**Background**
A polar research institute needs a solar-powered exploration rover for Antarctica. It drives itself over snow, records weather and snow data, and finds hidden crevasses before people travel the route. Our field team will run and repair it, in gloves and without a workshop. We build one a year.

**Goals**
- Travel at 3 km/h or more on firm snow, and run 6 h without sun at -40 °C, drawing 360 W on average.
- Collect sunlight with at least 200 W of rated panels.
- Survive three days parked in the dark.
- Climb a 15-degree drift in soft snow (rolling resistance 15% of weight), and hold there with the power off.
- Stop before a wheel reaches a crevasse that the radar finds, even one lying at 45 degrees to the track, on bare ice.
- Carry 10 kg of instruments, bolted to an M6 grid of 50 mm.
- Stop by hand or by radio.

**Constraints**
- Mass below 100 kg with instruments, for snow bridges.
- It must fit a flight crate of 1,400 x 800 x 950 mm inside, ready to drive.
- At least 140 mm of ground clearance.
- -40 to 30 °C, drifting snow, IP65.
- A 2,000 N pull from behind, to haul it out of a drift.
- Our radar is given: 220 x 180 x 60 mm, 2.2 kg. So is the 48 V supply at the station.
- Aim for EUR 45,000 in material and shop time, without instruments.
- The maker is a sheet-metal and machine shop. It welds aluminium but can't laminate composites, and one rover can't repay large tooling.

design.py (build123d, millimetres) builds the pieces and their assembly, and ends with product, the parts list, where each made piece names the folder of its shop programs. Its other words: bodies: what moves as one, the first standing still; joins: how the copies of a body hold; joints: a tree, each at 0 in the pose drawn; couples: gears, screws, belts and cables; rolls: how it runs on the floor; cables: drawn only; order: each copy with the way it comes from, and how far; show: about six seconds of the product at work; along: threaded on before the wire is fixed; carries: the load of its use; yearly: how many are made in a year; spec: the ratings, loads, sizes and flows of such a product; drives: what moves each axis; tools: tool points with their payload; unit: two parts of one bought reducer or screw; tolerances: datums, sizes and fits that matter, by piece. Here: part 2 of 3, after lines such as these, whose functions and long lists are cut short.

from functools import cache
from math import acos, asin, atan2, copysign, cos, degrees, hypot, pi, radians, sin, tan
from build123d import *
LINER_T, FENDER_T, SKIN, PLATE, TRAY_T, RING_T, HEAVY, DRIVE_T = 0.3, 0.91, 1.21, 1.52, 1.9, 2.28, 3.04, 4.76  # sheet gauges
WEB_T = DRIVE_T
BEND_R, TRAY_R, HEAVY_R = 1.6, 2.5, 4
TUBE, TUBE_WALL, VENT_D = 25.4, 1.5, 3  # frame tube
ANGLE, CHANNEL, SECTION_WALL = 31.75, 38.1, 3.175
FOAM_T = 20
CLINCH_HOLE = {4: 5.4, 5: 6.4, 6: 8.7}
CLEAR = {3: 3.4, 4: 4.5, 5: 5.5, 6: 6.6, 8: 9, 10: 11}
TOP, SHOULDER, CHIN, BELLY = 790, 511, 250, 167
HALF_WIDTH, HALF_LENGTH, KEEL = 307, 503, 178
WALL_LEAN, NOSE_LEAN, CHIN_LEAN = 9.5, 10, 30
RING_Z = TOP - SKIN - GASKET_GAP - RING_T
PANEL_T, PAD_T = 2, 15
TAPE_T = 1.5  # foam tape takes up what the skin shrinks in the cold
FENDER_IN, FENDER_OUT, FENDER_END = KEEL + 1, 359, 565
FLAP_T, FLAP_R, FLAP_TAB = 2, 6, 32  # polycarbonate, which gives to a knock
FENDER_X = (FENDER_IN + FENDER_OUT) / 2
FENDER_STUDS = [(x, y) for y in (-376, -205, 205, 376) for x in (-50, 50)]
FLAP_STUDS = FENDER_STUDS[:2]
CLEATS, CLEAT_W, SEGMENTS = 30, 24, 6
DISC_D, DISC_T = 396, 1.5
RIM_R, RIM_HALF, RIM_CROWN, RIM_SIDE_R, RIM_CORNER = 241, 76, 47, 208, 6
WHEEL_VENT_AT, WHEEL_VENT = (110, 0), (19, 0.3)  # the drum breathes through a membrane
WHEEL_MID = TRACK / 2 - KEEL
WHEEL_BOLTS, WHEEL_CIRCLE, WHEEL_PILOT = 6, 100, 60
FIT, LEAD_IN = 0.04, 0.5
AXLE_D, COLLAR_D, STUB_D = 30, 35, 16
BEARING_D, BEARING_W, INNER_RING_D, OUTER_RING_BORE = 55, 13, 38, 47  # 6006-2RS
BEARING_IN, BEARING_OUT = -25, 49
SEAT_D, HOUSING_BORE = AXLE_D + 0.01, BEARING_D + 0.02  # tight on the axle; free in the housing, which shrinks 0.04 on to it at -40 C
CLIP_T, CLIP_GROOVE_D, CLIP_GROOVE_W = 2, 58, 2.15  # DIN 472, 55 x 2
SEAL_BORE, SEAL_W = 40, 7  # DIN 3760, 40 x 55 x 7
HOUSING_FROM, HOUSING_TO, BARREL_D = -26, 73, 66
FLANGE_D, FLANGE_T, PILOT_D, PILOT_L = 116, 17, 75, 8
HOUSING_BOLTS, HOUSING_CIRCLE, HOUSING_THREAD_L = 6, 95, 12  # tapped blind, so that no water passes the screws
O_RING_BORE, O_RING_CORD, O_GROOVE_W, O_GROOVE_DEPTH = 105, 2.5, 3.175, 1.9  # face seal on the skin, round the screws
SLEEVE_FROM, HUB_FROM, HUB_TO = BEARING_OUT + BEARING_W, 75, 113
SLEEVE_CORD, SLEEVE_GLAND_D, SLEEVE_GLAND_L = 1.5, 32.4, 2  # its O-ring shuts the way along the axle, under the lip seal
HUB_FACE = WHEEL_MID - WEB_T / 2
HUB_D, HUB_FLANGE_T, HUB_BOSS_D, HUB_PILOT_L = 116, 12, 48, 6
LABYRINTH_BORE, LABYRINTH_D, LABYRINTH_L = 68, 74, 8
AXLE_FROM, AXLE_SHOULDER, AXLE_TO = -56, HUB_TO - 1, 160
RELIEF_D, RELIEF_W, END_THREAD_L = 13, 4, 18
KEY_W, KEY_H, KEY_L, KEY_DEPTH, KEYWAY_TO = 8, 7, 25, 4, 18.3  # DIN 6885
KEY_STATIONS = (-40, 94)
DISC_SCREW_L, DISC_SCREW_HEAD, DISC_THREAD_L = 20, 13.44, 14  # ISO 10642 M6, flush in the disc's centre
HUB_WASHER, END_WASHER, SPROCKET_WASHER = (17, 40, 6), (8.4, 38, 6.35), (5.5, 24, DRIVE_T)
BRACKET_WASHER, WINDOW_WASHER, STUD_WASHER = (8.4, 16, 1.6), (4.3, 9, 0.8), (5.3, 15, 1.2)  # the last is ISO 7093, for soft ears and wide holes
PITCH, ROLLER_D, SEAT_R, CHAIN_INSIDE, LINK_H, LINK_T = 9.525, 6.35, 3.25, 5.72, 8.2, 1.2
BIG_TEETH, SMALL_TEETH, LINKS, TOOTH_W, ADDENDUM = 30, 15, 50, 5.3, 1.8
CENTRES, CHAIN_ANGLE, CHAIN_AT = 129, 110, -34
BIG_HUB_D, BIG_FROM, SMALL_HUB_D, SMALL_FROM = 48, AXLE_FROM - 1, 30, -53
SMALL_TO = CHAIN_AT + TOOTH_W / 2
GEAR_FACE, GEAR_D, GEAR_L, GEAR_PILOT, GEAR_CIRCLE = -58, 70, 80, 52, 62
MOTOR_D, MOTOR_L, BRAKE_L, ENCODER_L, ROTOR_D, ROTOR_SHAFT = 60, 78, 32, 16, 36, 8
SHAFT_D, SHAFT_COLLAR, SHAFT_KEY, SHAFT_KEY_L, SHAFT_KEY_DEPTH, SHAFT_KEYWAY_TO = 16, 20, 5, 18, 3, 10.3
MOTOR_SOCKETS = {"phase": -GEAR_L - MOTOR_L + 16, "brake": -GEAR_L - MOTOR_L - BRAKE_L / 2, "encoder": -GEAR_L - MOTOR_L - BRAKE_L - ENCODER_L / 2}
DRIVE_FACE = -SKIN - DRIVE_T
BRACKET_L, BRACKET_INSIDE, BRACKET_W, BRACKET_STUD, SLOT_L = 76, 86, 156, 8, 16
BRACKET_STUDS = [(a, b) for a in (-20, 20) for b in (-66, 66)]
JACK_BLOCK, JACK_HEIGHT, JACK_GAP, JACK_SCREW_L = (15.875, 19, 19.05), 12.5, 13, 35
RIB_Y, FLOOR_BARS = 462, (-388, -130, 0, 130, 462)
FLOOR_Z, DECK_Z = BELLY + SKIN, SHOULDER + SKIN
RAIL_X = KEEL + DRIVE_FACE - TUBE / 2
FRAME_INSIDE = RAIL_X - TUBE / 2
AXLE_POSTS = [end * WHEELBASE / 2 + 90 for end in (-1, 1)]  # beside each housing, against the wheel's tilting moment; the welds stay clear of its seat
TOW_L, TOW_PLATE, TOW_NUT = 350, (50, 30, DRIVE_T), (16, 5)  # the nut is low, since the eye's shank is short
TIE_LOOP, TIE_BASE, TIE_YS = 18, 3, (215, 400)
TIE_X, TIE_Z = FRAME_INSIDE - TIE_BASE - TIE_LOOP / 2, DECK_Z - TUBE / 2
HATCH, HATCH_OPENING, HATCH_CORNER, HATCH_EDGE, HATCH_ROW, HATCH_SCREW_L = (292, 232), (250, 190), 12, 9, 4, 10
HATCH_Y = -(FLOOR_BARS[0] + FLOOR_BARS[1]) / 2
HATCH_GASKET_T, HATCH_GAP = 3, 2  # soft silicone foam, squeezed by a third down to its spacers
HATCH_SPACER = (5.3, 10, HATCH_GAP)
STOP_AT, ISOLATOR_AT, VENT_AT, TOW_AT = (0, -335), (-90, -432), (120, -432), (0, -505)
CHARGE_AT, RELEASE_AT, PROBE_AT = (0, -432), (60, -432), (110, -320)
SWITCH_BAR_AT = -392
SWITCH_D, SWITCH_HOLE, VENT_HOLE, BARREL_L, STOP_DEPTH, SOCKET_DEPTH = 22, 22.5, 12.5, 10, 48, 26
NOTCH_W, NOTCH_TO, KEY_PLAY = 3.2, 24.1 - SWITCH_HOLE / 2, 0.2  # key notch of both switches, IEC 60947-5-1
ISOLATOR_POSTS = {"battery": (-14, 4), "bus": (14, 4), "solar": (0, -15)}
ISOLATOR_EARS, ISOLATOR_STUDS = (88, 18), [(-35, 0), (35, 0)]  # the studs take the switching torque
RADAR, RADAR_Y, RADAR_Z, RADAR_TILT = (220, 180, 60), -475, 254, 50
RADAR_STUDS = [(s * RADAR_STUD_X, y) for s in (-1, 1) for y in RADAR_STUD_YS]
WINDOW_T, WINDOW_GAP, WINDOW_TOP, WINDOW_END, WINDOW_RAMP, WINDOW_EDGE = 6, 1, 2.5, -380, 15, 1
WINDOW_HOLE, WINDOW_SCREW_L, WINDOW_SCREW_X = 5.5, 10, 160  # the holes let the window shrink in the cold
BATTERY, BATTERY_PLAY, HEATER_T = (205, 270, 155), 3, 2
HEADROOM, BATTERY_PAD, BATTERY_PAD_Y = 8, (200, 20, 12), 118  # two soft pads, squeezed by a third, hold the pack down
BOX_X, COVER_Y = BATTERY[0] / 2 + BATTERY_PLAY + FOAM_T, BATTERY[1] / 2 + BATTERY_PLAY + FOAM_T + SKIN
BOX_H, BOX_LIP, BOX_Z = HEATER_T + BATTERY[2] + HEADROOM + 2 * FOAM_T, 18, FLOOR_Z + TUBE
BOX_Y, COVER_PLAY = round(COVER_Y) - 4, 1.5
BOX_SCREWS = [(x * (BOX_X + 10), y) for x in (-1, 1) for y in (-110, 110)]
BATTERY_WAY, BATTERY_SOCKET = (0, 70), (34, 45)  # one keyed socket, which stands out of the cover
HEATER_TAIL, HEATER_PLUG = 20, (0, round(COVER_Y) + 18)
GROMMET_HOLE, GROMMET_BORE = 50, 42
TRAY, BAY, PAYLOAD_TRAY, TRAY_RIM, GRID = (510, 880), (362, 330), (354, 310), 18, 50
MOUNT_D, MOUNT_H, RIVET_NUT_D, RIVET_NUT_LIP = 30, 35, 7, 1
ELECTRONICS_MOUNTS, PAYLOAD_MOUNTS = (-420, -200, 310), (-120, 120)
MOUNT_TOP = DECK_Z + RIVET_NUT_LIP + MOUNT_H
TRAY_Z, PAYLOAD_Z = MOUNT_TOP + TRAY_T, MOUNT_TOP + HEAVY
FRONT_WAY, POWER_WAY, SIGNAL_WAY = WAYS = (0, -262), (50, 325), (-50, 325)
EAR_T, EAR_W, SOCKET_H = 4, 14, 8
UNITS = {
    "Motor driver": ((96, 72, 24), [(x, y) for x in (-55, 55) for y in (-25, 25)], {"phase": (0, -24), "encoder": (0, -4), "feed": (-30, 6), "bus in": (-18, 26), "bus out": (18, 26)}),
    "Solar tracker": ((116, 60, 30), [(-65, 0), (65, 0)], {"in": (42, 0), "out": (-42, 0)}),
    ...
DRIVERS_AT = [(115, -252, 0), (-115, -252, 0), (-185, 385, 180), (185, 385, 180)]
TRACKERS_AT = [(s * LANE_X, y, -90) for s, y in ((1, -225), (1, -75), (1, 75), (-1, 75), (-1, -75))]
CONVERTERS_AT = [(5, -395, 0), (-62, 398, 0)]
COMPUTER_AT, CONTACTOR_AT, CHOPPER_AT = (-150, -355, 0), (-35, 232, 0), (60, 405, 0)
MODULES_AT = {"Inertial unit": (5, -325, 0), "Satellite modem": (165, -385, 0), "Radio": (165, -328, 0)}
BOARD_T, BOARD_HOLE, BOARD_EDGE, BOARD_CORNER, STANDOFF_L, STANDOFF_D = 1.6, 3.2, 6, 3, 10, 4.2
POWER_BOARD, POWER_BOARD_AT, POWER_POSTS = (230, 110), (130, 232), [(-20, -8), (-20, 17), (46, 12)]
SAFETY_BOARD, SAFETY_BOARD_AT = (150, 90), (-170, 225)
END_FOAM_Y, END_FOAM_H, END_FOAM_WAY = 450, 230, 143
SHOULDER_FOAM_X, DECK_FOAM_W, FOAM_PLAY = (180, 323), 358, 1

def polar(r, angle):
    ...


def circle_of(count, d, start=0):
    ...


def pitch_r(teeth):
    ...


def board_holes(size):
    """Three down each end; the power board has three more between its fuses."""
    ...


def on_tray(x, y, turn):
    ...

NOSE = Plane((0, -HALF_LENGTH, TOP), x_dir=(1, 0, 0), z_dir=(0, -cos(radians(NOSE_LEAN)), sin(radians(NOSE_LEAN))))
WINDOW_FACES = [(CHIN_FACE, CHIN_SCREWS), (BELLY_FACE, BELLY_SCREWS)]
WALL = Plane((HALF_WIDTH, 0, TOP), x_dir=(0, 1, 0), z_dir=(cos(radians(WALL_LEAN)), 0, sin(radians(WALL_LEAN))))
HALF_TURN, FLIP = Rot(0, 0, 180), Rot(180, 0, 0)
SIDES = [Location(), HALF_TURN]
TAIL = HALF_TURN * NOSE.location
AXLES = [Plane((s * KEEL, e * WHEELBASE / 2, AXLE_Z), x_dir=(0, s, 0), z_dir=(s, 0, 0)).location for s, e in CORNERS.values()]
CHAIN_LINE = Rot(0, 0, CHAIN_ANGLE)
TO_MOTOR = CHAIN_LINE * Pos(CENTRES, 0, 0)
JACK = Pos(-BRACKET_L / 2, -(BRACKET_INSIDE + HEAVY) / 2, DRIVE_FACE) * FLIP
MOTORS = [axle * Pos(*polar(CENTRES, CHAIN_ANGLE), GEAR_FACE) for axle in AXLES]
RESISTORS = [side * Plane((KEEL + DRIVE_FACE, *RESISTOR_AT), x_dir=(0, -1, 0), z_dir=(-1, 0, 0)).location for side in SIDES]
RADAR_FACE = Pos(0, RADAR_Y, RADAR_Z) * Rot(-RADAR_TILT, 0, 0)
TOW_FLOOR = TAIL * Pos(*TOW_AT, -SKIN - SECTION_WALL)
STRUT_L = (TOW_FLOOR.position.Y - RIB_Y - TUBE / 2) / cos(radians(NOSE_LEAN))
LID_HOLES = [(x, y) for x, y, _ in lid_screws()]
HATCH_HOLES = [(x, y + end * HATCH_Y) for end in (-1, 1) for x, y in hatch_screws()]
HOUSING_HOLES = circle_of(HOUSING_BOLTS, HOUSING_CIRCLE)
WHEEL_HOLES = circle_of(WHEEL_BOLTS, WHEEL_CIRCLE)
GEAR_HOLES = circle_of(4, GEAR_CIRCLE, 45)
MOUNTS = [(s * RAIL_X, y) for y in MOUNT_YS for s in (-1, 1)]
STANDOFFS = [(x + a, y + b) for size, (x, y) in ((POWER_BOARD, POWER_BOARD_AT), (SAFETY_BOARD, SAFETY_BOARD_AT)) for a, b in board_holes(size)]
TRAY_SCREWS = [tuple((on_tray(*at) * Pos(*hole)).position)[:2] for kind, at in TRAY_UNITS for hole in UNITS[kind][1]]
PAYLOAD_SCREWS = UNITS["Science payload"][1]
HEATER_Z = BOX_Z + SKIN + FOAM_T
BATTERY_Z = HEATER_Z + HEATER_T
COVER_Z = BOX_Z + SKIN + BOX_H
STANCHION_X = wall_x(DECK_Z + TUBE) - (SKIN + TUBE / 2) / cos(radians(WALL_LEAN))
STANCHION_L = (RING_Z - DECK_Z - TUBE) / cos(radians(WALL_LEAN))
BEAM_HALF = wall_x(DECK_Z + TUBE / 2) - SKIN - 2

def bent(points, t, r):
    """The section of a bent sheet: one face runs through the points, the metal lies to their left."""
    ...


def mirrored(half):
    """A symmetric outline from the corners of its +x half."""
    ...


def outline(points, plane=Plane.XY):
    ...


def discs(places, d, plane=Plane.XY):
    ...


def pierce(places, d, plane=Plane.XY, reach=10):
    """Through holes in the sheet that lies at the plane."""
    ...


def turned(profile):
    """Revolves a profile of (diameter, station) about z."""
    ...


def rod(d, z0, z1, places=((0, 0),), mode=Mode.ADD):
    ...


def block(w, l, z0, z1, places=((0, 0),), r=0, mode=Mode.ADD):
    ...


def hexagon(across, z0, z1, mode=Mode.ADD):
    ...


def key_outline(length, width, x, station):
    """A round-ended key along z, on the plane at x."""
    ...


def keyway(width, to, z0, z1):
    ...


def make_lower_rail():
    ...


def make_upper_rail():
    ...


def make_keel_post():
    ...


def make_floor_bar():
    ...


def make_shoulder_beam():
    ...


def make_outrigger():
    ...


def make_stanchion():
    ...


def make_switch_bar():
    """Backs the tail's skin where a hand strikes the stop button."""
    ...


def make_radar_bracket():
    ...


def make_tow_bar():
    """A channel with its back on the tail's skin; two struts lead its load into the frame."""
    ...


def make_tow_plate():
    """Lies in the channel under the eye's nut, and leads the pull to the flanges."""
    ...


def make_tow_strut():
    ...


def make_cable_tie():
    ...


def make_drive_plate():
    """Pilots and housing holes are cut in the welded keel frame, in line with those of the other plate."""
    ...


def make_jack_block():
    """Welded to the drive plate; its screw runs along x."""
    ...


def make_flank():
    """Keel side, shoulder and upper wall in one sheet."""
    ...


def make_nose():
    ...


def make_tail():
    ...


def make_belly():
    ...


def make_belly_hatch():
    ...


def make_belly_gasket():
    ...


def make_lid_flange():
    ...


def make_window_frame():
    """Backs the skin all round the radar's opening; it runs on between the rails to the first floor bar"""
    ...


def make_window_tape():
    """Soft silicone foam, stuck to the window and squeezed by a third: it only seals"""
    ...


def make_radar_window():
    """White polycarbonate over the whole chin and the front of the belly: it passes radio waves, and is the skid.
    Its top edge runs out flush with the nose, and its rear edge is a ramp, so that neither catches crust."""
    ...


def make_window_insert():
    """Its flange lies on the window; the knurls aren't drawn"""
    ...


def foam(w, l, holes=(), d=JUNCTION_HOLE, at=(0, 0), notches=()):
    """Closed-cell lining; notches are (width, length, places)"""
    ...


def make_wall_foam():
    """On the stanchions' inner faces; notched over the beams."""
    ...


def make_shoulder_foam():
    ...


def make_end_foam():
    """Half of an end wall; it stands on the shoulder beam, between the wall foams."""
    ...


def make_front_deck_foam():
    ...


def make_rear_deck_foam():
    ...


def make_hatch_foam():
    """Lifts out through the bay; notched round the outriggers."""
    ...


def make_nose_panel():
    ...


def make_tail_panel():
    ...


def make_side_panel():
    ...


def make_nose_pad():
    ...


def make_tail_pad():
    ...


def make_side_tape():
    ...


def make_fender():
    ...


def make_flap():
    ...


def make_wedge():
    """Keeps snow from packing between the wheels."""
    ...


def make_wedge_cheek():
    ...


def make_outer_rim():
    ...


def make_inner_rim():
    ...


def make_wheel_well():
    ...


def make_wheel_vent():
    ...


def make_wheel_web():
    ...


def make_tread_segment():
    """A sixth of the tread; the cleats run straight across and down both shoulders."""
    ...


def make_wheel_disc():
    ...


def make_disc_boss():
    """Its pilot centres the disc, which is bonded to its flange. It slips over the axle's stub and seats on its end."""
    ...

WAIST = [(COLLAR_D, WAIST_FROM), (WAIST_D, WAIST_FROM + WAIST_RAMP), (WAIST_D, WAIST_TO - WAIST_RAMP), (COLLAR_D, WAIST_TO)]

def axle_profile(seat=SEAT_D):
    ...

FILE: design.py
def make_axle():
    inboard, outboard = axle_profile()
    with BuildPart() as part:
        turned([(0, AXLE_FROM), *inboard, *WAIST, *outboard, (0, AXLE_TO)])
        turned_relief = [(RELIEF_D, AXLE_SHOULDER), (STUB_D, AXLE_SHOULDER), (STUB_D, AXLE_SHOULDER + RELIEF_W), (RELIEF_D, AXLE_SHOULDER + RELIEF_W)]
        revolve(outline([(d / 2, z) for d, z in turned_relief], Plane.XZ), Axis.Z, mode=Mode.SUBTRACT)
        rod(8, AXLE_FROM, AXLE_FROM + END_THREAD_L, mode=Mode.SUBTRACT)
        rod(6.8, AXLE_FROM, AXLE_FROM + END_THREAD_L + 4, mode=Mode.SUBTRACT)
        rod(6, AXLE_TO - DISC_THREAD_L, AXLE_TO, mode=Mode.SUBTRACT)
        rod(5, AXLE_TO - DISC_THREAD_L - 3, AXLE_TO, mode=Mode.SUBTRACT)
        for station in KEY_STATIONS:
            extrude(key_outline(KEY_L, KEY_W, AXLE_D / 2 - KEY_DEPTH, station), amount=KEY_H, mode=Mode.SUBTRACT)
    return part.part


HOUSING_INBOARD = [(BARREL_D - 2 * LEAD_IN, HOUSING_FROM), (BARREL_D, HOUSING_FROM + LEAD_IN), (BARREL_D, -PILOT_L), (PILOT_D - FIT - 2, -PILOT_L), (PILOT_D - FIT, 1 - PILOT_L),
                   (PILOT_D - FIT, 0), (FLANGE_D - 2 * LEAD_IN, 0), (FLANGE_D, LEAD_IN)]
HOUSING_OUTBOARD = [(FLANGE_D, FLANGE_T - LEAD_IN), (FLANGE_D - 2 * LEAD_IN, FLANGE_T), (BARREL_D + 6, FLANGE_T), (BARREL_D, FLANGE_T + 3), (BARREL_D, HOUSING_TO - LEAD_IN), (BARREL_D - 2 * LEAD_IN, HOUSING_TO)]
CLIP_GROOVES = (BEARING_OUT - CLIP_GROOVE_W, SLEEVE_FROM)


def bore(d, z0, z1, c=LEAD_IN):
    """A bore with a lead-in at each mouth, from z1 back to z0."""
    return [(d + 2 * c, z1), (d, z1 - c), (d, z0 + c), (d + 2 * c, z0)]


def make_axle_housing():
    with BuildPart() as part:
        turned([*HOUSING_INBOARD, *HOUSING_OUTBOARD, *bore(HOUSING_BORE, HOUSING_FROM, HOUSING_TO)])
        for station in CLIP_GROOVES:
            rod(CLIP_GROOVE_D, station, station + CLIP_GROOVE_W, mode=Mode.SUBTRACT)
        rod(6, 0, HOUSING_THREAD_L, HOUSING_HOLES, Mode.SUBTRACT)
        rod(5, 0, HOUSING_THREAD_L + 2, HOUSING_HOLES, Mode.SUBTRACT)
        add(ring(O_RING_BORE, O_RING_BORE + 2 * O_GROOVE_W, O_GROOVE_DEPTH), mode=Mode.SUBTRACT)
    return part.part


HUB_INBOARD = [(LABYRINTH_D, HUB_FROM - LABYRINTH_L), (LABYRINTH_D, HUB_FACE - HUB_FLANGE_T), (HUB_D - 2 * LEAD_IN, HUB_FACE - HUB_FLANGE_T), (HUB_D, HUB_FACE - HUB_FLANGE_T + LEAD_IN)]
HUB_OUTBOARD = [(HUB_D, HUB_FACE - LEAD_IN), (HUB_D - 2 * LEAD_IN, HUB_FACE), (WHEEL_PILOT - 0.2, HUB_FACE), (WHEEL_PILOT - 0.2, HUB_FACE + HUB_PILOT_L - 1), (WHEEL_PILOT - 2.2, HUB_FACE + HUB_PILOT_L),
                (HUB_BOSS_D, HUB_FACE + HUB_PILOT_L), (HUB_BOSS_D, HUB_TO - LEAD_IN), (HUB_BOSS_D - 2 * LEAD_IN, HUB_TO)]


def make_hub():
    """Its lip runs round the housing's nose as a labyrinth ahead of the seal."""
    with BuildPart() as part:
        turned([*HUB_INBOARD, *HUB_OUTBOARD, *bore(AXLE_D, HUB_FROM, HUB_TO), (LABYRINTH_BORE, HUB_FROM), (LABYRINTH_BORE, HUB_FROM - LABYRINTH_L)])
        keyway(KEY_W, KEYWAY_TO, HUB_FROM, HUB_TO)
        rod(8, HUB_FACE - HUB_FLANGE_T, HUB_FACE, WHEEL_HOLES, Mode.SUBTRACT)
    return part.part


SLEEVE_PROFILE = [(SEAL_BORE - 2, SLEEVE_FROM), (SEAL_BORE, SLEEVE_FROM + 2), (SEAL_BORE, HUB_FROM - 0.3), (SEAL_BORE - 0.6, HUB_FROM)]
SLEEVE_GLAND = [(SLEEVE_GLAND_D + 0.6, HUB_FROM), (SLEEVE_GLAND_D, HUB_FROM - 0.3), (SLEEVE_GLAND_D, HUB_FROM - SLEEVE_GLAND_L), (AXLE_D, HUB_FROM - SLEEVE_GLAND_L)]


def make_seal_sleeve():
    with BuildPart() as part:
        turned([*SLEEVE_PROFILE, *SLEEVE_GLAND, *bore(AXLE_D, SLEEVE_FROM, HUB_FROM)[2:]])
    return part.part


def ring(inside, outside, t):
    with BuildPart() as part:
        rod(outside, 0, t)
        rod(inside, 0, t, mode=Mode.SUBTRACT)
    return part.part


def make_end_washer():
    return ring(*END_WASHER)


def make_sprocket_washer():
    return ring(*SPROCKET_WASHER)


def make_bearing_inner_ring():
    return ring(AXLE_D, INNER_RING_D, BEARING_W)


def make_bearing_outer_ring():
    with BuildPart() as part:
        gap = INNER_RING_D + 0.1
        turned([(BEARING_D, 0), (BEARING_D, BEARING_W), (OUTER_RING_BORE, BEARING_W), (OUTER_RING_BORE, BEARING_W - 0.3), (gap, BEARING_W - 0.3), (gap, 0.3), (OUTER_RING_BORE, 0.3), (OUTER_RING_BORE, 0)])
    return part.part


def make_circlip():
    with BuildPart() as part:
        rod(CLIP_GROOVE_D, 0, CLIP_T)
        rod(49, 0, CLIP_T, [(0.8, 0)], Mode.SUBTRACT)
        block(10, 12, 0, CLIP_T, [(BEARING_D / 2, 0)], mode=Mode.SUBTRACT)
    return part.part


def make_shaft_seal():
    with BuildPart() as part:
        turned([(BEARING_D + 0.2, 0), (BEARING_D + 0.2, SEAL_W), (SEAL_BORE + 1, SEAL_W), (SEAL_BORE - 0.4, 2), (SEAL_BORE + 1, 1), (SEAL_BORE + 3, 1), (SEAL_BORE + 3, SEAL_W - 2), (BEARING_D - 4, SEAL_W - 2), (BEARING_D - 4, 0)])
    return part.part


def o_ring(inside, cord):
    with BuildPart() as part:
        Torus((inside + cord) / 2, cord / 2)
    return part.part


def key(length, width, height):
    with BuildPart() as part:
        extrude(key_outline(length, width, 0, 0), amount=height)
    return part.part


# ---- Chain stage
def tooth_flank(teeth):
    """Centre and radius of the flank beside the roller seat on x; seating angle and radius lie midway between the limits of ISO 606."""
    seating, radius = 130 - 90 / teeth, 0.16 * ROLLER_D * (teeth + 2)
    return Vector(pitch_r(teeth), 0) + Vector(polar(SEAT_R + radius, 180 - seating / 2)), radius


def sprocket_outline(teeth):
    r, step, tip = pitch_r(teeth), 360 / teeth, pitch_r(teeth) + ADDENDUM
    seat, (centre, flank_r) = Vector(r, 0), tooth_flank(teeth)
    root = seat + (centre - seat).normalized() * SEAT_R
    top = Vector(polar(tip, degrees(atan2(centre.Y, centre.X) - acos((centre.length ** 2 + tip ** 2 - flank_r ** 2) / (2 * centre.length * tip)))))
    waist = centre + ((root + top) / 2 - centre).normalized() * flank_r
    back = lambda p: Vector(p.X, -p.Y)
    with BuildSketch() as sketch:
        with BuildLine():
            for k in range(teeth):
                for arc in ((back(top), back(waist), back(root)), (back(root), Vector(r - SEAT_R, 0), root), (root, waist, top),
                            (top, Vector(polar(tip, step / 2)), back(top).rotate(Axis.Z, step))):
                    ThreePointArc(*[p.rotate(Axis.Z, k * step) for p in arc])
        make_face()
    return sketch.sketch


def toothed_rim(teeth):
    """The turned rim of a sprocket, from its inboard face to its outboard face."""
    d, z0, z1 = 2 * (pitch_r(teeth) + ADDENDUM), CHAIN_AT - TOOTH_W / 2, CHAIN_AT + TOOTH_W / 2
    return [(d - 6, z0), (d, z0 + 1), (d, z1 - 1), (d - 6, z1)]


def sprocket(teeth, profile, d, width, to):
    z0, z1 = profile[0][1], profile[-1][1]
    with BuildPart() as part:
        turned([*profile, *bore(d, z0, z1)])
        extrude(sprocket_outline(teeth), amount=-2 * GEAR_FACE, both=True, mode=Mode.INTERSECT)
        keyway(width, to, z0, z1)
    return part.part


BIG_PROFILE = [(BIG_HUB_D - 2 * LEAD_IN, BIG_FROM), (BIG_HUB_D, BIG_FROM + LEAD_IN), (BIG_HUB_D, CHAIN_AT - TOOTH_W / 2), *toothed_rim(BIG_TEETH),
               (BIG_HUB_D - 6, SMALL_TO), (BIG_HUB_D - 6, BEARING_IN - 2), (INNER_RING_D + 1, BEARING_IN)]
SMALL_PROFILE = [(SMALL_HUB_D - 2 * LEAD_IN, SMALL_FROM), (SMALL_HUB_D, SMALL_FROM + LEAD_IN), (SMALL_HUB_D, CHAIN_AT - TOOTH_W / 2), *toothed_rim(SMALL_TEETH)]


def make_axle_sprocket():
    return sprocket(BIG_TEETH, BIG_PROFILE, AXLE_D, KEY_W, KEYWAY_TO)


def make_motor_sprocket():
    return sprocket(SMALL_TEETH, SMALL_PROFILE, SHAFT_D, SHAFT_KEY, SHAFT_KEYWAY_TO)


def chain_pins():
    """Pin centres round both sprockets; the axle is the origin and the motor lies along x."""
    big, small = pitch_r(BIG_TEETH), pitch_r(SMALL_TEETH)
    leave = 90 - degrees(asin((big - small) / CENTRES))
    on_big = [Vector(polar(big, 180 - k * 360 / BIG_TEETH)) for k in range(int((180 - leave) * BIG_TEETH / 360) + 1)]
    on_small = [Vector(polar(small, k * 360 / SMALL_TEETH)) + (CENTRES, 0) for k in range(int(leave * SMALL_TEETH / 360), -1, -1)]
    free = LINKS // 2 + 2 - len(on_big) - len(on_small)
    half = on_big + [on_big[-1] + (on_small[0] - on_big[-1]) * k / free for k in range(1, free)] + on_small
    return [(p.X, p.Y) for p in half] + [(p.X, -p.Y) for p in half[-2:0:-1]]


def make_chain():
    pins, half = chain_pins(), CHAIN_INSIDE / 2
    links = list(zip(pins, pins[1:] + pins[:1]))
    with BuildPart() as part:
        rod(ROLLER_D, -half, half, pins)
        for layer in (0, 1):
            with BuildSketch() as plates:
                for a, b in links[layer::2]:
                    SlotCenterPoint((Vector(a) + Vector(b)) / 2, b, LINK_H - 0.8 * layer)
            for z in (half + layer * LINK_T, -half - (layer + 1) * LINK_T):
                extrude(Plane.XY.offset(z) * plates.sketch, amount=LINK_T, dir=(0, 0, 1))
    return part.part


def make_motor_bracket():
    """A hat over the chain; its slots take up the slack. x runs from the axle toward the motor."""
    foot, wall = BRACKET_W / 2, BRACKET_INSIDE / 2 + HEAVY
    section = mirrored([(-foot, DRIVE_FACE - HEAVY), (-wall, DRIVE_FACE - HEAVY), (-wall, GEAR_FACE)])
    with BuildPart() as part:
        extrude(Plane.YZ * bent(section, HEAVY, HEAVY_R), amount=BRACKET_L / 2, both=True)
        face = Plane.XY.offset(GEAR_FACE)
        pierce([(0, 0)], GEAR_PILOT + 0.3, face)
        pierce(circle_of(4, GEAR_CIRCLE, 45 - CHAIN_ANGLE), CLEAR[5], face)
        with BuildSketch(Plane.XY.offset(DRIVE_FACE)):
            with Locations(*BRACKET_STUDS):
                SlotOverall(SLOT_L, CLEAR[BRACKET_STUD])
        extrude(amount=-HEAVY, mode=Mode.SUBTRACT)
    return part.part


# ---- Gearmotor: one bought unit, drawn from the gearhead's face
MOTOR_END = -GEAR_L - MOTOR_L
SHAFT_FROM, SHAFT_TO = SMALL_FROM - GEAR_FACE, SMALL_TO - GEAR_FACE - 0.5
SHAFT_KEY_AT = (SHAFT_FROM + SHAFT_TO) / 2


def motor_socket(name, d):
    extrude(discs([(0, MOTOR_SOCKETS[name])], d, Plane.XZ.offset(-MOTOR_D / 2 - SOCKET_H)), amount=SOCKET_H + 8)


def make_gearhead_case():
    with BuildPart() as part:
        rod(GEAR_D, 14 - GEAR_L, 0)
        block(GEAR_D, GEAR_D, -GEAR_L, 14 - GEAR_L, r=8)
        rod(GEAR_PILOT, 0, HEAVY)
        rod(SHAFT_COLLAR + 0.06, -30, HEAVY, mode=Mode.SUBTRACT)
        rod(55, -62.1, -29.9, mode=Mode.SUBTRACT)
        rod(16, -GEAR_L, -62, mode=Mode.SUBTRACT)
        rod(5, -11, 0, GEAR_HOLES, Mode.SUBTRACT)
    return part.part


def make_gearhead_output():
    """Planet carrier and keyed shaft."""
    with BuildPart() as part:
        rod(54, -62, -30)
        rod(SHAFT_COLLAR, -30, SHAFT_FROM)
        rod(SHAFT_D - 0.02, SHAFT_FROM, SHAFT_TO)
        rod(ROTOR_SHAFT + 1, -62, -49, mode=Mode.SUBTRACT)
        rod(5, SHAFT_TO - 12.5, SHAFT_TO, mode=Mode.SUBTRACT)
        extrude(key_outline(SHAFT_KEY_L, SHAFT_KEY, SHAFT_D / 2 - SHAFT_KEY_DEPTH, SHAFT_KEY_AT), amount=SHAFT_KEY, mode=Mode.SUBTRACT)
    return part.part


def make_motor_stator():
    with BuildPart() as part:
        block(MOTOR_D, MOTOR_D, MOTOR_END, -GEAR_L, r=12)
        motor_socket("phase", 16)
        rod(ROTOR_D + 1, MOTOR_END + 10, -GEAR_L - 10, mode=Mode.SUBTRACT)
        rod(ROTOR_SHAFT + 0.06, MOTOR_END, -GEAR_L, mode=Mode.SUBTRACT)
    return part.part


def make_motor_rotor():
    """Shaft with sun pinion, magnets, brake disc and encoder magnet."""
    with BuildPart() as part:
        rod(ROTOR_SHAFT, MOTOR_END - BRAKE_L - 6, -50)
        rod(ROTOR_D, MOTOR_END + 10.1, -GEAR_L - 10.1)
        rod(40, MOTOR_END - 9, MOTOR_END - 5)
    return part.part


def make_motor_brake():
    with BuildPart() as part:
        rod(MOTOR_D - 4, MOTOR_END - BRAKE_L, MOTOR_END)
        motor_socket("brake", 10)
        rod(42, MOTOR_END - 9.2, MOTOR_END - 4.8, mode=Mode.SUBTRACT)
        rod(ROTOR_SHAFT + 2, MOTOR_END - BRAKE_L, MOTOR_END, mode=Mode.SUBTRACT)
    return part.part


def make_motor_encoder():
    with BuildPart() as part:
        rod(MOTOR_D - 10, MOTOR_END - BRAKE_L - ENCODER_L, MOTOR_END - BRAKE_L)
        motor_socket("encoder", 12)
        rod(ROTOR_SHAFT + 4, MOTOR_END - BRAKE_L - 7, MOTOR_END - BRAKE_L, mode=Mode.SUBTRACT)
    return part.part


# ---- Battery box
def make_battery_tray():
    """Its end lips catch the cover's flaps, which hold the battery fore and aft."""
    y = COVER_Y + COVER_PLAY + SKIN
    section = mirrored([(-BOX_X - BOX_LIP, BOX_H), (-BOX_X - SKIN, BOX_H), (-BOX_X - SKIN, 0)])
    with BuildPart() as part:
        extrude(Plane.XZ * bent(section, SKIN, BEND_R), amount=BOX_Y, both=True)
        extrude(Plane.YZ * bent(mirrored([(-y, BOX_LIP), (-y, 0)]), SKIN, BEND_R), amount=BOX_X - 4, both=True)
        pierce(BOX_SCREWS, CLINCH_HOLE[5], Plane.XY.offset(BOX_H))
    return part.part


def make_battery_cover():
    """It carries the top and end foams; its rear flap is notched over the heater's tail."""
    y = COVER_Y
    with BuildPart() as part:
        extrude(Plane.YZ * bent([(y, 2 - BOX_H), (y, 0), (-y, 0), (-y, 2 - BOX_H)], SKIN, BEND_R), amount=BOX_X + BOX_LIP, both=True)
        pierce(BOX_SCREWS, CLEAR[6])
        pierce([BATTERY_WAY], GROMMET_HOLE)
        block(HEATER_TAIL + 8, 4 * SKIN, -BOX_H, FOAM_T + HEATER_T + 3 - BOX_H, [(0, y)], mode=Mode.SUBTRACT)
    return part.part


BOX_FOAM_H = BATTERY[2] + HEADROOM - FOAM_PLAY


def make_battery_floor_foam():
    return foam(2 * (BOX_X - BATTERY_PLAY), 2 * BOX_Y)


def make_battery_top_foam():
    return foam(2 * (BOX_X - BATTERY_PLAY), 2 * BOX_Y, [BATTERY_WAY], GROMMET_HOLE + 10)


def make_battery_side_foam():
    return foam(2 * BOX_Y, BOX_FOAM_H)


def make_battery_end_foam():
    return foam(BATTERY[0], BOX_FOAM_H)


def make_battery_pad():
    with BuildPart() as part:
        block(*BATTERY_PAD[:2], 0, BATTERY_PAD[2])
    return part.part


def make_battery():
    """With a webbing handle, which lies flat under the cover, and a socket with a key rib."""
    (w, l, h), (d, high), (x, y) = BATTERY, BATTERY_SOCKET, BATTERY_WAY
    with BuildPart() as part:
        block(w, l, 0, h, r=8)
        block(w - 20, 30, h, h + 6, r=3)
        block(w - 60, 30, h, h + 4, mode=Mode.SUBTRACT)
        rod(d, h, h + high, [BATTERY_WAY])
        block(4, 4, h, h + high, [(x, y + d / 2)])
    return part.part


def make_battery_heater():
    """Under the pack; its flat tail leads out of the box to a plug."""
    with BuildPart() as part:
        block(BATTERY[0] - 10, BATTERY[1] - 10, 0, HEATER_T, r=8)
        block(HEATER_TAIL, HEATER_PLUG[1], 0, HEATER_T, [(0, HEATER_PLUG[1] / 2)])
        block(HEATER_TAIL, 12, 0, SOCKET_H, [HEATER_PLUG], r=2)
    return part.part


def grommet(t):
    with BuildPart() as part:
        lip = GROMMET_HOLE + 6
        turned([(GROMMET_BORE, -2), (lip, -2), (lip, 0), (GROMMET_HOLE, 0), (GROMMET_HOLE, t), (lip, t), (lip, t + 2), (GROMMET_BORE, t + 2)])
    return part.part


# ---- Trays, boards and cased units
def tray(size, t, r, mounts, holes):
    """A pan with four rims; its top face is z = 0."""
    (x, y), relief, low, high = (side / 2 for side in size), r + t + 1, -t, TRAY_RIM - t
    with BuildPart() as part:
        for plane, across, along in ((Plane.XZ, x, y), (Plane.YZ, y, x)):
            extrude(plane * bent(mirrored([(-across, high), (-across, low)]), t, r), amount=along - relief, both=True)
        for places, d in [([at for at in MOUNTS if at[1] in mounts], CLEAR[6]), *holes]:
            pierce(places, d)
    return part.part


def make_electronics_tray():
    with BuildPart() as part:
        add(tray(TRAY, TRAY_T, TRAY_R, ELECTRONICS_MOUNTS, [(TRAY_SCREWS, CLINCH_HOLE[4]), (STANDOFFS, STANDOFF_D), (WAYS, GROMMET_HOLE)]))
        block(*BAY, -TRAY_T, 0, r=4, mode=Mode.SUBTRACT)
    return part.part


def make_payload_tray():
    grid = [(i * GRID, j * GRID) for i in range(-2, 3) for j in range(-2, 3)]
    return tray(PAYLOAD_TRAY, HEAVY, HEAVY_R, PAYLOAD_MOUNTS, [(PAYLOAD_SCREWS, CLINCH_HOLE[6]), ([at for at in grid if at not in PAYLOAD_SCREWS], CLEAR[6])])


def make_tray_mount():
    with BuildPart() as part:
        turned([(0, 0), (MOUNT_D, 0), (MOUNT_D, 3), (MOUNT_D - 5, MOUNT_H / 2), (MOUNT_D, MOUNT_H - 3), (MOUNT_D, MOUNT_H), (0, MOUNT_H)])
        rod(5, -10, 0)
        rod(5, MOUNT_H - 11, MOUNT_H, mode=Mode.SUBTRACT)
    return part.part


def make_rivet_nut():
    """As set in the rail's wall."""
    with BuildPart() as part:
        turned([(5, -11), (RIVET_NUT_D, -11), (RIVET_NUT_D, 0), (10, 0), (10, RIVET_NUT_LIP), (5, RIVET_NUT_LIP)])
    return part.part


def board(size):
    with BuildPart() as part:
        block(*size, 0, BOARD_T, r=BOARD_CORNER)
        pierce(board_holes(size), BOARD_HOLE)
    return part.part


def make_power_board():
    return board(POWER_BOARD)


def make_safety_board():
    return board(SAFETY_BOARD)


@cache
def cased(kind, fins=0, screw=4):
    """A bought unit: a case on a flanged base, with cooling fins and keyed sockets on top."""
    (w, l, h), holes, sockets = UNITS[kind]
    with BuildPart() as part:
        block(w, l, 0, h, r=w / 2 - 1 if kind == "Contactor" else 4)
        block(w + 2 * EAR_W + 2 * (screw - 4), l - 8, 0, EAR_T, r=3)
        if fins:
            block(3, l - 26, h - 8, h, [((k - (fins - 1) / 2) * 6, -13) for k in range(fins)], mode=Mode.SUBTRACT)
        block(14, 10, h, h + SOCKET_H, list(sockets.values()), r=2)
        pierce(holes, CLEAR[screw])
    return part.part


def make_radar():
    w, l, h = RADAR
    with BuildPart() as part:
        block(w, l, 0, h, r=10)
        block(w + 50, l - 30, 0, EAR_T, r=5)
        rod(16, h, h + SOCKET_H)
        pierce(RADAR_STUDS, CLEAR[6])
    return part.part


# ---- Tail fittings: the panel's outer face is z = 0
def key_rib():
    """Lies in the panel's notch."""
    to = NOTCH_TO - KEY_PLAY
    block(NOTCH_W - KEY_PLAY, to, -SKIN, 0, [(0, to / 2)])


def make_stop_button():
    with BuildPart() as part:
        turned([(0, -BARREL_L), (SWITCH_D, -BARREL_L), (SWITCH_D, 0), (30, 0), (30, 10), (20, 10), (20, 18), (40, 18), (40, 26), (30, 31), (0, 32)])
        key_rib()
    return part.part


def make_stop_contact_block():
    with BuildPart() as part:
        rod(28, -8, -SKIN)
        block(30, 40, -STOP_DEPTH, -8, r=3)
        rod(SWITCH_D, -BARREL_L - 2, 0, mode=Mode.SUBTRACT)
    return part.part


def make_isolator():
    """Two poles: the battery's on two posts, that of trackers and charger on one socket. Its ears are bolted to the tail."""
    with BuildPart() as part:
        turned([(0, -36), (50, -36), (50, -SKIN), (SWITCH_D, -SKIN), (SWITCH_D, BARREL_L), (0, BARREL_L)])
        rod(10, -STOP_DEPTH, -36, list(ISOLATOR_POSTS.values()))
        key_rib()
        block(*ISOLATOR_EARS, -SKIN - EAR_T, -SKIN, r=4)
        pierce(ISOLATOR_STUDS, CLEAR[5])
    return part.part


def make_isolator_knob():
    with BuildPart() as part:
        rod(32, 0, 18)
        block(52, 8, 18, 36, r=3)
        rod(SWITCH_D, 0, BARREL_L + 2, mode=Mode.SUBTRACT)
    return part.part


def make_vent():
    with BuildPart() as part:
        turned([(0, -BARREL_L), (12, -BARREL_L), (12, 0), (18, 0), (18, 5), (15, 7), (0, 7)])
    return part.part


def gland_nut(d, across):
    with BuildPart() as part:
        hexagon(across, -SKIN - 5, -SKIN)
        pierce([(0, 0)], d)
    return part.part


BULKHEAD = [(0, -SOCKET_DEPTH), (18, -SOCKET_DEPTH), (18, -BARREL_L), (SWITCH_D, -BARREL_L), (SWITCH_D, 0), (30, 0), (30, 4)]


def make_panel_socket():
    with BuildPart() as part:
        turned([*BULKHEAD, (26, 4), (26, 16), (22, 18), (0, 18)])
    return part.part


def make_weather_probe():
    """Four plates shade the sensor in its stem."""
    with BuildPart() as part:
        turned([*BULKHEAD, (14, 4), (14, 60), (0, 60)])
        for k in range(4):
            rod(44, 30 + 10 * k, 32 + 10 * k)
    return part.part


def make_tow_eye():
    """DIN 580, M10; its shank is set in sealant."""
    with BuildPart() as part:
        turned([(0, -17), (10, -17), (10, 0), (25, 0), (25, 4), (16, 10), (0, 10)])
        with Locations((0, 0, 23.5)):
            Torus(17.5, 5, rotation=(0, 90, 0))
    return part.part


def make_tow_eye_nut():
    """ISO 4035 M10."""
    across, high = TOW_NUT
    with BuildPart() as part:
        hexagon(across, 0, high)
        rod(10, 0, high, mode=Mode.SUBTRACT)
    return part.part


# ---- Standard fasteners
@cache
def cap_screw(d, length):
    head, key_size = {3: (5.5, 2.5), 4: (7, 3), 5: (8.5, 4), 6: (10, 5), 8: (13, 6)}[d]
    with BuildPart() as part:
        turned([(0, -length), (d, -length), (d, 0), (head, 0), (head, 0.9 * d), (head - 0.2 * d, d), (0, d)])
        hexagon(key_size, 0.45 * d, d, Mode.SUBTRACT)
    return part.part


def make_jack_screw():
    """ISO 4017 M6, threaded up to its head."""
    with BuildPart() as part:
        rod(6, -JACK_SCREW_L, 0)
        hexagon(10, 0, 4)
    return part.part


def make_disc_screw():
    with BuildPart() as part:
        turned([(0, -DISC_SCREW_L), (6, -DISC_SCREW_L), (6, (6 - DISC_SCREW_HEAD) / 2), (DISC_SCREW_HEAD, 0), (0, 0)])
        hexagon(4, -2.5, 0, Mode.SUBTRACT)
    return part.part


def make_belly_screw():
    """ISO 7380 M5."""
    with BuildPart() as part:
        with BuildSketch(Plane.XZ):
            with BuildLine():
                Polyline((1.9, 2.75), (0, 2.75), (0, -HATCH_SCREW_L), (2.5, -HATCH_SCREW_L), (2.5, 0), (4.75, 0), (4.75, 0.4))
                RadiusArc((4.75, 0.4), (1.9, 2.75), -5)
            make_face()
        revolve(axis=Axis.Z)
        hexagon(3, 0.9, 2.75, Mode.SUBTRACT)
    return part.part


@cache
def lock_nut(d):
    across, high, whole = {5: (8, 4.7, 6.2), 8: (13, 6.8, 9.2), 16: (24, 14.8, 19.6)}[d]
    with BuildPart() as part:
        hexagon(across, 0, high)
        rod(0.94 * across, high, whole)
        rod(d, 0, whole, mode=Mode.SUBTRACT)
    return part.part


@cache
def clinch_nut(d):
    body, high = {4: (7.9, 2), 5: (8.7, 2), 6: (11, 4)}[d]
    with BuildPart() as part:
        turned([(d, -0.9), (CLINCH_HOLE[d], -0.9), (CLINCH_HOLE[d], 0), (body, 0), (body, high), (d, high)])
    return part.part


BLIND_NUT = {5: (8, 2.1, 6.4, 11.2, 7), 6: (11, 3, 7.8, 14.3, 7.8)}  # collar, its height, barrel, length, thread

def blind_nut(d):
    """A clinch nut with a closed end, so that no water passes its thread. The serrated ring and groove that lock it in the sheet aren't drawn"""
    (collar, high, barrel, length, _), shank = BLIND_NUT[d], CLINCH_HOLE[d]
    with BuildPart() as part:
        turned([(d, -0.9), (shank, -0.9), (shank, 0), (collar, 0), (collar, high), (barrel, high), (barrel, length), (0, length), (0, length - 2), (d, length - 2)])
    return part.part


@cache
def stud(d, length):
    with BuildPart() as part:
        rod(d, 0, length)
    return part.part


def each(places, *local):
    """Every local place at every one of the given places."""
    return [place * at for place in places for at in local]


def spots(places, z, turn=Location()):
    return [Pos(x, y, z) * turn for x, y in places]


if __name__ == "__main__":
    along_y, along_x, on_wall = Rot(0, 0, 90) * Rot(0, 90, 0), Rot(0, 90, 0), WALL.location
    ends, ribs, deck = [NOSE.location, TAIL], (-RIB_Y, 0, RIB_Y), DECK_Z + TUBE / 2
    plate_side = Plane.YZ.offset(KEEL + DRIVE_FACE).location
    stanchion_foot = Pos(STANCHION_X, 0, DECK_Z + TUBE) * Rot(0, -WALL_LEAN, 0) * Pos(0, 0, STANCHION_L / 2)
    fenders = [Pos(s * FENDER_X, 0, SHOULDER) for s in (1, -1)]
    wheels = each(AXLES, Pos(0, 0, WHEEL_MID))
    brackets = each(AXLES, TO_MOTOR)
    motor_shafts = each(MOTORS, CHAIN_LINE)
    radar_brackets = [RADAR_FACE * side * Plane((-FRAME_INSIDE, 0, -SECTION_WALL), x_dir=(1, 0, 0), z_dir=(0, -1, 0)).location for side in SIDES]
    end_walls = each(SIDES, Pos(0, -END_FOAM_Y - FOAM_T / 2, DECK_Z + TUBE))
    fittings = lambda *places: [TAIL * Pos(*at) for at in places]
    units = lambda *places: [on_tray(*at) for at in places]
    behind_tail = Plane((0, 0, -SKIN), x_dir=(0, 1, 0), z_dir=(-1, 0, 0)).location
    under_flap = -FENDER_T - FLAP_T
    flap_seats = [each([fender], *spots(FLAP_STUDS, under_flap, FLIP)) for fender in fenders]
    fender_seats = [each([fender], *spots(FENDER_STUDS[len(FLAP_STUDS):], -FENDER_T, FLIP)) for fender in fenders]
    ear_seats = each([RADAR_FACE], *spots(RADAR_STUDS, EAR_T)) + each(fittings(ISOLATOR_AT), *spots(ISOLATOR_STUDS, -SKIN - EAR_T, FLIP))
    window_seats = [face.location * Pos(*at) for face, places in WINDOW_FACES for at in places]
    jacks, hatch_z = each(brackets, JACK), BELLY - HATCH_GAP
    piece = cache(lambda make, *sizes: make(*sizes))
    copies = lambda make, places, *sizes: [place * piece(make, *sizes) for place in places]

    assembly = Compound(children=[
        *copies(make_lower_rail, spots([(RAIL_X, 0), (-RAIL_X, 0)], FLOOR_Z + TUBE / 2, along_y)),  # Lower rail
        *copies(make_upper_rail, spots([(RAIL_X, 0), (-RAIL_X, 0)], DECK_Z - TUBE / 2, along_y)),  # Upper rail
        *copies(make_keel_post, each(SIDES, *spots([(RAIL_X, y) for y in (*ribs, *AXLE_POSTS)], (FLOOR_Z + DECK_Z) / 2))),  # Keel post
        *copies(make_floor_bar, spots([(0, y) for y in FLOOR_BARS], FLOOR_Z + TUBE / 2, along_x * Rot(0, 0, 90))),  # Floor bar
        *copies(make_shoulder_beam, spots([(0, -RIB_Y), (0, RIB_Y)], deck, along_x * HALF_TURN)),  # Shoulder beam
        *copies(make_outrigger, each(SIDES, Pos((BEAM_HALF + FRAME_INSIDE) / 2, 0, deck) * along_x * HALF_TURN)),  # Outrigger
        *copies(make_stanchion, each(SIDES, *[Pos(0, y, 0) * stanchion_foot for y in ribs])),  # Stanchion
        *copies(make_drive_plate, each(SIDES, plate_side)),  # Drive plate
        *copies(stud, each(brackets, *spots(BRACKET_STUDS, -SKIN, FLIP)), BRACKET_STUD, 20),  # Bracket stud
        *copies(make_jack_block, each(jacks, Pos(-JACK_GAP - JACK_BLOCK[0] / 2, 0))),  # Jack block
        *copies(make_battery_tray, [Pos(0, 0, BOX_Z)]),  # Battery tray
        *copies(make_window_frame, [Location()]),  # Window frame
        *copies(make_belly, [Pos(0, 0, BELLY)]),  # Belly
        *copies(blind_nut, spots(HATCH_HOLES, FLOOR_Z), 5),  # Blind nut M5
        *copies(make_flank, SIDES),  # Flank
        *copies(make_nose, [Location()]),  # Nose
        *copies(make_tail, [HALF_TURN]),  # Tail
        *copies(make_tow_bar, [TAIL * Plane((*TOW_AT, -SKIN), x_dir=(0, 1, 0), z_dir=(-1, 0, 0)).location]),  # Tow bar
        *copies(make_tow_strut, [TOW_FLOOR * Plane((s * RAIL_X, 0, -STRUT_L / 2), x_dir=(0, -1, 0), z_dir=(0, 0, -1)).location for s in (-1, 1)]),  # Tow strut
        *copies(make_radar_bracket, radar_brackets),  # Radar bracket
        *copies(make_switch_bar, [TAIL * Pos(0, SWITCH_BAR_AT) * behind_tail]),  # Switch bar
        *copies(make_lid_flange, [Pos(0, 0, RING_Z)]),  # Lid flange
        *copies(blind_nut, spots(LID_HOLES, RING_Z, FLIP), 6),  # Blind nut M6
        *copies(clinch_nut, spots(BOX_SCREWS, BOX_Z + BOX_H, FLIP), 5),  # Clinch nut M5
        *copies(stud, each(fenders, *spots(FENDER_STUDS, SKIN, FLIP)), 5, 12),  # Fender stud
        *copies(stud, each([RADAR_FACE], *spots(RADAR_STUDS, -SECTION_WALL)), 5, 16),  # Radar stud
        *copies(stud, each(fittings(ISOLATOR_AT), *spots(ISOLATOR_STUDS, 0, FLIP)), 5, 16),  # Isolator stud
        *copies(make_rivet_nut, spots(MOUNTS, DECK_Z)),  # Rivet nut
        *copies(make_cable_tie, [Plane((FRAME_INSIDE, y, TIE_Z), x_dir=(-1, 0, 0), z_dir=(0, 1, 0)).location for y in TIE_YS]),  # Cable tie

        *copies(make_axle_housing, AXLES),  # Axle housing
        *copies(o_ring, each(AXLES, Pos(0, 0, O_GROOVE_DEPTH / 2)), O_RING_BORE, O_RING_CORD),  # Housing O-ring
        *copies(cap_screw, each(AXLES, *spots(HOUSING_HOLES, DRIVE_FACE, FLIP)), 6, 16),  # Housing screw, thread lock
        *copies(make_bearing_outer_ring, each(AXLES, Pos(0, 0, BEARING_OUT), Pos(0, 0, BEARING_IN))),  # Bearing outer ring
        *copies(make_bearing_inner_ring, each(AXLES, Pos(0, 0, BEARING_OUT), Pos(0, 0, BEARING_IN))),  # Bearing inner ring
        *copies(make_circlip, each(AXLES, Pos(0, 0, BEARING_OUT - CLIP_T), Pos(0, 0, SLEEVE_FROM))),  # Circlip
        *copies(make_shaft_seal, each(AXLES, Pos(0, 0, HOUSING_TO - SEAL_W - LEAD_IN))),  # Shaft seal
        *copies(make_axle, each(AXLES, CHAIN_LINE)),  # Axle
        *copies(key, each(AXLES, *[CHAIN_LINE * Pos(AXLE_D / 2 - KEY_DEPTH, 0, z) for z in KEY_STATIONS]), KEY_L, KEY_W, KEY_H),  # Axle key
        *copies(make_seal_sleeve, AXLES),  # Seal sleeve
        *copies(o_ring, each(AXLES, Pos(0, 0, HUB_FROM - SLEEVE_GLAND_L / 2)), AXLE_D, SLEEVE_CORD),  # Sleeve O-ring
        *copies(make_hub, each(AXLES, CHAIN_LINE)),  # Hub
        *copies(ring, each(AXLES, Pos(0, 0, HUB_TO)), *HUB_WASHER),  # Hub washer
        *copies(lock_nut, each(AXLES, Pos(0, 0, HUB_TO + HUB_WASHER[2])), STUB_D),  # Hub nut
        *copies(make_axle_sprocket, each(AXLES, CHAIN_LINE)),  # Axle sprocket
        *copies(make_end_washer, each(AXLES, Pos(0, 0, BIG_FROM - END_WASHER[2]))),  # End washer
        *copies(cap_screw, each(AXLES, Pos(0, 0, BIG_FROM - END_WASHER[2]) * FLIP), 8, 20),  # Axle end screw, thread lock
        *copies(make_chain, each(AXLES, CHAIN_LINE * Pos(0, 0, CHAIN_AT))),  # Chain

        *copies(make_motor_bracket, brackets),  # Motor bracket
        *copies(ring, each(brackets, *spots(BRACKET_STUDS, DRIVE_FACE - HEAVY, FLIP)), *BRACKET_WASHER),  # Bracket washer
        *copies(lock_nut, each(brackets, *spots(BRACKET_STUDS, DRIVE_FACE - HEAVY - BRACKET_WASHER[2], FLIP)), BRACKET_STUD),  # Bracket nut
        *copies(make_jack_screw, each(jacks, Pos(-JACK_SCREW_L, 0, JACK_HEIGHT) * Rot(0, -90, 0))),  # Jack screw, nylon patch
        *copies(make_gearhead_case, MOTORS),  # Gearhead case
        *copies(make_gearhead_output, motor_shafts),  # Gearhead output
        *copies(make_motor_stator, MOTORS),  # Motor stator
        *copies(make_motor_rotor, MOTORS),  # Motor rotor
        *copies(make_motor_brake, MOTORS),  # Motor brake
        *copies(make_motor_encoder, MOTORS),  # Motor encoder
        *copies(cap_screw, each(MOTORS, *spots(GEAR_HOLES, HEAVY)), 5, 12),  # Gearhead screw, thread lock
        *copies(key, each(motor_shafts, Pos(SHAFT_D / 2 - SHAFT_KEY_DEPTH, 0, SHAFT_KEY_AT)), SHAFT_KEY_L, SHAFT_KEY, SHAFT_KEY),  # Motor key
        *copies(make_motor_sprocket, brackets),  # Motor sprocket
        *copies(make_sprocket_washer, each(brackets, Pos(0, 0, SMALL_TO))),  # Sprocket washer
        *copies(cap_screw, each(brackets, Pos(0, 0, SMALL_TO + SPROCKET_WASHER[2])), 5, 16),  # Sprocket screw, thread lock
        *copies(cased, RESISTORS, "Brake resistor"),  # Brake resistor
        *copies(cap_screw, each(RESISTORS, *spots(UNITS["Brake resistor"][1], EAR_T)), 4, 8),  # Resistor screw, thread lock

        *copies(make_wheel_web, each(AXLES, CHAIN_LINE * Pos(0, 0, HUB_FACE))),  # Wheel web
        *copies(make_inner_rim, each(wheels, Pos(0, 0, -RIM_HALF))),  # Inner rim
        *copies(make_outer_rim, each(wheels, Pos(0, 0, RIM_HALF) * FLIP)),  # Outer rim
        *copies(make_wheel_well, each(wheels, Pos(0, 0, -WEB_T / 2) * FLIP, Pos(0, 0, WEB_T / 2))),  # Wheel well
        *copies(make_wheel_vent, each(wheels, Pos(*WHEEL_VENT_AT, -RIM_HALF) * FLIP)),  # Wheel vent
        *copies(make_tread_segment, each(wheels, *[Rot(0, 0, 360 / SEGMENTS * k) for k in range(SEGMENTS)])),  # Tread segment
        *copies(cap_screw, each(AXLES, *[CHAIN_LINE * at for at in spots(WHEEL_HOLES, HUB_FACE + WEB_T)]), 8, 16),  # Wheel screw, thread lock
        *copies(make_wheel_disc, each(wheels, Pos(0, 0, RIM_HALF))),  # Wheel disc
        *copies(make_disc_boss, each(wheels, Pos(0, 0, RIM_HALF))),  # Disc boss
        *copies(make_disc_screw, each(wheels, Pos(0, 0, RIM_HALF + DISC_T))),  # Disc screw, nylon patch

        *copies(make_fender, each(fenders, Pos(0, 0, -FENDER_T))),  # Fender
        *copies(make_flap, each(fenders, Pos(0, 0, under_flap))),  # Flap
        *copies(ring, flap_seats[0] + flap_seats[1], *STUD_WASHER),  # Flap washer
        *copies(ring, fender_seats[0] + fender_seats[1] + ear_seats, *STUD_WASHER),  # Stud washer
        *copies(make_wedge, each(fenders, Pos(0, 0, -FENDER_T))),  # Wedge
        *copies(make_wedge_cheek, each(SIDES, Pos(FENDER_OUT - FENDER_T, 0, SHOULDER - FENDER_T) * Plane.YZ.location)),  # Wedge cheek
        *copies(lock_nut, each(flap_seats[0] + fender_seats[0] + flap_seats[1] + fender_seats[1] + ear_seats, Pos(0, 0, STUD_WASHER[2])), 5),  # Lock nut M5
        *copies(make_nose_pad, ends[:1]),  # Nose pad
        *copies(make_tail_pad, ends[1:]),  # Tail pad
        *copies(make_nose_panel, each(ends[:1], Pos(0, 0, PAD_T))),  # Nose solar panel
        *copies(make_tail_panel, each(ends[1:], Pos(0, 0, PAD_T))),  # Tail solar panel
        *copies(make_side_tape, each(SIDES, on_wall)),  # Side tape
        *copies(make_side_panel, each(SIDES, on_wall * Pos(0, 0, TAPE_T))),  # Side solar panel
        *copies(make_wall_foam, each(SIDES, on_wall * Pos(0, 0, -SKIN - TUBE - FOAM_T))),  # Wall foam
        *copies(make_shoulder_foam, each(SIDES, *spots([(sum(SHOULDER_FOAM_X) / 2, y) for y in (-RIB_Y / 2, RIB_Y / 2)], DECK_Z))),  # Shoulder foam
        *copies(make_end_foam, each(end_walls, *each(SIDES, Plane.XZ.location))),  # End foam
        *copies(make_front_deck_foam, [Pos(0, 0, DECK_Z)]),  # Front deck foam
        *copies(make_rear_deck_foam, [Pos(0, 0, DECK_Z)]),  # Rear deck foam
        *copies(make_hatch_foam, [Pos(0, 0, DECK_Z)]),  # Hatch foam

        *copies(make_stop_button, fittings(STOP_AT)),  # Emergency stop button
        *copies(make_stop_contact_block, fittings(STOP_AT)),  # Stop contact block
        *copies(make_isolator, fittings(ISOLATOR_AT)),  # Main isolator switch
        *copies(make_isolator_knob, fittings(ISOLATOR_AT)),  # Isolator knob
        *copies(make_vent, fittings(VENT_AT)),  # Membrane vent
        *copies(gland_nut, fittings(VENT_AT), 12, 17),  # Vent nut
        *copies(make_panel_socket, fittings(CHARGE_AT)),  # Charge socket
        *copies(make_panel_socket, fittings(RELEASE_AT)),  # Release socket
        *copies(make_weather_probe, fittings(PROBE_AT)),  # Weather probe
        *copies(gland_nut, fittings(CHARGE_AT, RELEASE_AT, PROBE_AT), SWITCH_D, 27),  # Bulkhead nut
        *copies(make_tow_eye, fittings(TOW_AT)),  # Tow eye
        *copies(make_tow_plate, [TOW_FLOOR * FLIP]),  # Tow plate
        *copies(make_tow_eye_nut, [TOW_FLOOR * Pos(0, 0, -TOW_PLATE[2]) * FLIP]),  # Tow eye nut, thread lock
        *copies(make_window_tape, [Location()]),  # Window tape
        *copies(make_radar_window, [Location()]),  # Radar window
        *copies(make_window_insert, each(window_seats, Pos(0, 0, WINDOW_GAP))),  # Window insert
        *copies(ring, each(window_seats, Pos(0, 0, -SKIN - HEAVY) * FLIP), *WINDOW_WASHER),  # Window washer
        *copies(cap_screw, each(window_seats, Pos(0, 0, -SKIN - HEAVY - WINDOW_WASHER[2]) * FLIP), 4, WINDOW_SCREW_L),  # Window screw, nylon patch
        *copies(make_radar, [RADAR_FACE]),  # Crevasse radar
        *copies(make_belly_hatch, spots([(0, -HATCH_Y), (0, HATCH_Y)], hatch_z - PLATE)),  # Belly hatch
        *copies(make_belly_gasket, spots([(0, -HATCH_Y), (0, HATCH_Y)], hatch_z)),  # Belly gasket
        *copies(ring, spots(HATCH_HOLES, hatch_z), *HATCH_SPACER),  # Belly spacer
        *copies(make_belly_screw, spots(HATCH_HOLES, hatch_z - PLATE, FLIP)),  # Belly screw, nylon patch

        *copies(make_battery_floor_foam, [Pos(0, 0, BOX_Z + SKIN)]),  # Battery floor foam
        *copies(make_battery_side_foam, each(SIDES, Pos(BOX_X - FOAM_T, 0, HEATER_Z + BOX_FOAM_H / 2) * Plane.YZ.location)),  # Battery side foam
        *copies(make_battery_end_foam, each(SIDES, Pos(0, SKIN + FOAM_T - COVER_Y, COVER_Z - FOAM_T - BOX_FOAM_H / 2) * Plane.XZ.location)),  # Battery end foam
        *copies(make_battery_heater, [Pos(0, 0, HEATER_Z)]),  # Battery heater
        *copies(make_battery, [Pos(0, 0, BATTERY_Z)]),  # Battery
        *copies(make_battery_pad, each(SIDES, Pos(0, BATTERY_PAD_Y, COVER_Z - FOAM_T - BATTERY_PAD[2]))),  # Battery pad
        *copies(make_battery_top_foam, [Pos(0, 0, COVER_Z - FOAM_T)]),  # Battery top foam
        *copies(make_battery_cover, [Pos(0, 0, COVER_Z + SKIN)]),  # Battery cover
        *copies(grommet, spots([BATTERY_WAY], COVER_Z), SKIN),  # Battery grommet
        *copies(cap_screw, spots(BOX_SCREWS, COVER_Z + SKIN), 5, 6),  # Cover screw, thread lock

        *copies(make_tray_mount, spots(MOUNTS, DECK_Z + RIVET_NUT_LIP)),  # Tray mount
        *copies(make_electronics_tray, [Pos(0, 0, TRAY_Z)]),  # Electronics tray
        *copies(make_payload_tray, [Pos(0, 0, PAYLOAD_Z)]),  # Payload tray
        *copies(cap_screw, [Pos(x, y, PAYLOAD_Z if y in PAYLOAD_MOUNTS else TRAY_Z) for x, y in MOUNTS], 5, 10),  # Tray screw, thread lock
        *copies(clinch_nut, spots(PAYLOAD_SCREWS, MOUNT_TOP, FLIP), 6),  # Clinch nut M6
        *copies(grommet, spots(WAYS, MOUNT_TOP), TRAY_T),  # Tray grommet
        *copies(clinch_nut, spots(TRAY_SCREWS, MOUNT_TOP, FLIP), 4),  # Clinch nut M4
        *copies(ring, spots(STANDOFFS, MOUNT_TOP), 3, STANDOFF_D, STANDOFF_L),  # Standoff
        *copies(cased, units(*DRIVERS_AT), "Motor driver"),  # Motor driver
        *copies(cased, units(*TRACKERS_AT), "Solar tracker"),  # Solar tracker
        *copies(cased, units(CONVERTERS_AT[0]), "Converter", 10),  # Converter 12 V
        *copies(cased, units(CONVERTERS_AT[1]), "Converter", 10),  # Converter 24 V
        *copies(cased, units(COMPUTER_AT), "Computer", 22),  # Navigation computer
        *copies(cased, units(MODULES_AT["Inertial unit"]), "Module"),  # Inertial unit
        *copies(cased, units(MODULES_AT["Satellite modem"]), "Module"),  # Satellite modem
        *copies(cased, units(MODULES_AT["Radio"]), "Module"),  # Radio
        *copies(cased, units(CONTACTOR_AT), "Contactor"),  # Drive contactor
        *copies(cased, units(CHOPPER_AT), "Brake chopper"),  # Brake chopper
        *copies(cap_screw, spots(TRAY_SCREWS, TRAY_Z + EAR_T), 4, 8),  # Unit screw, thread lock
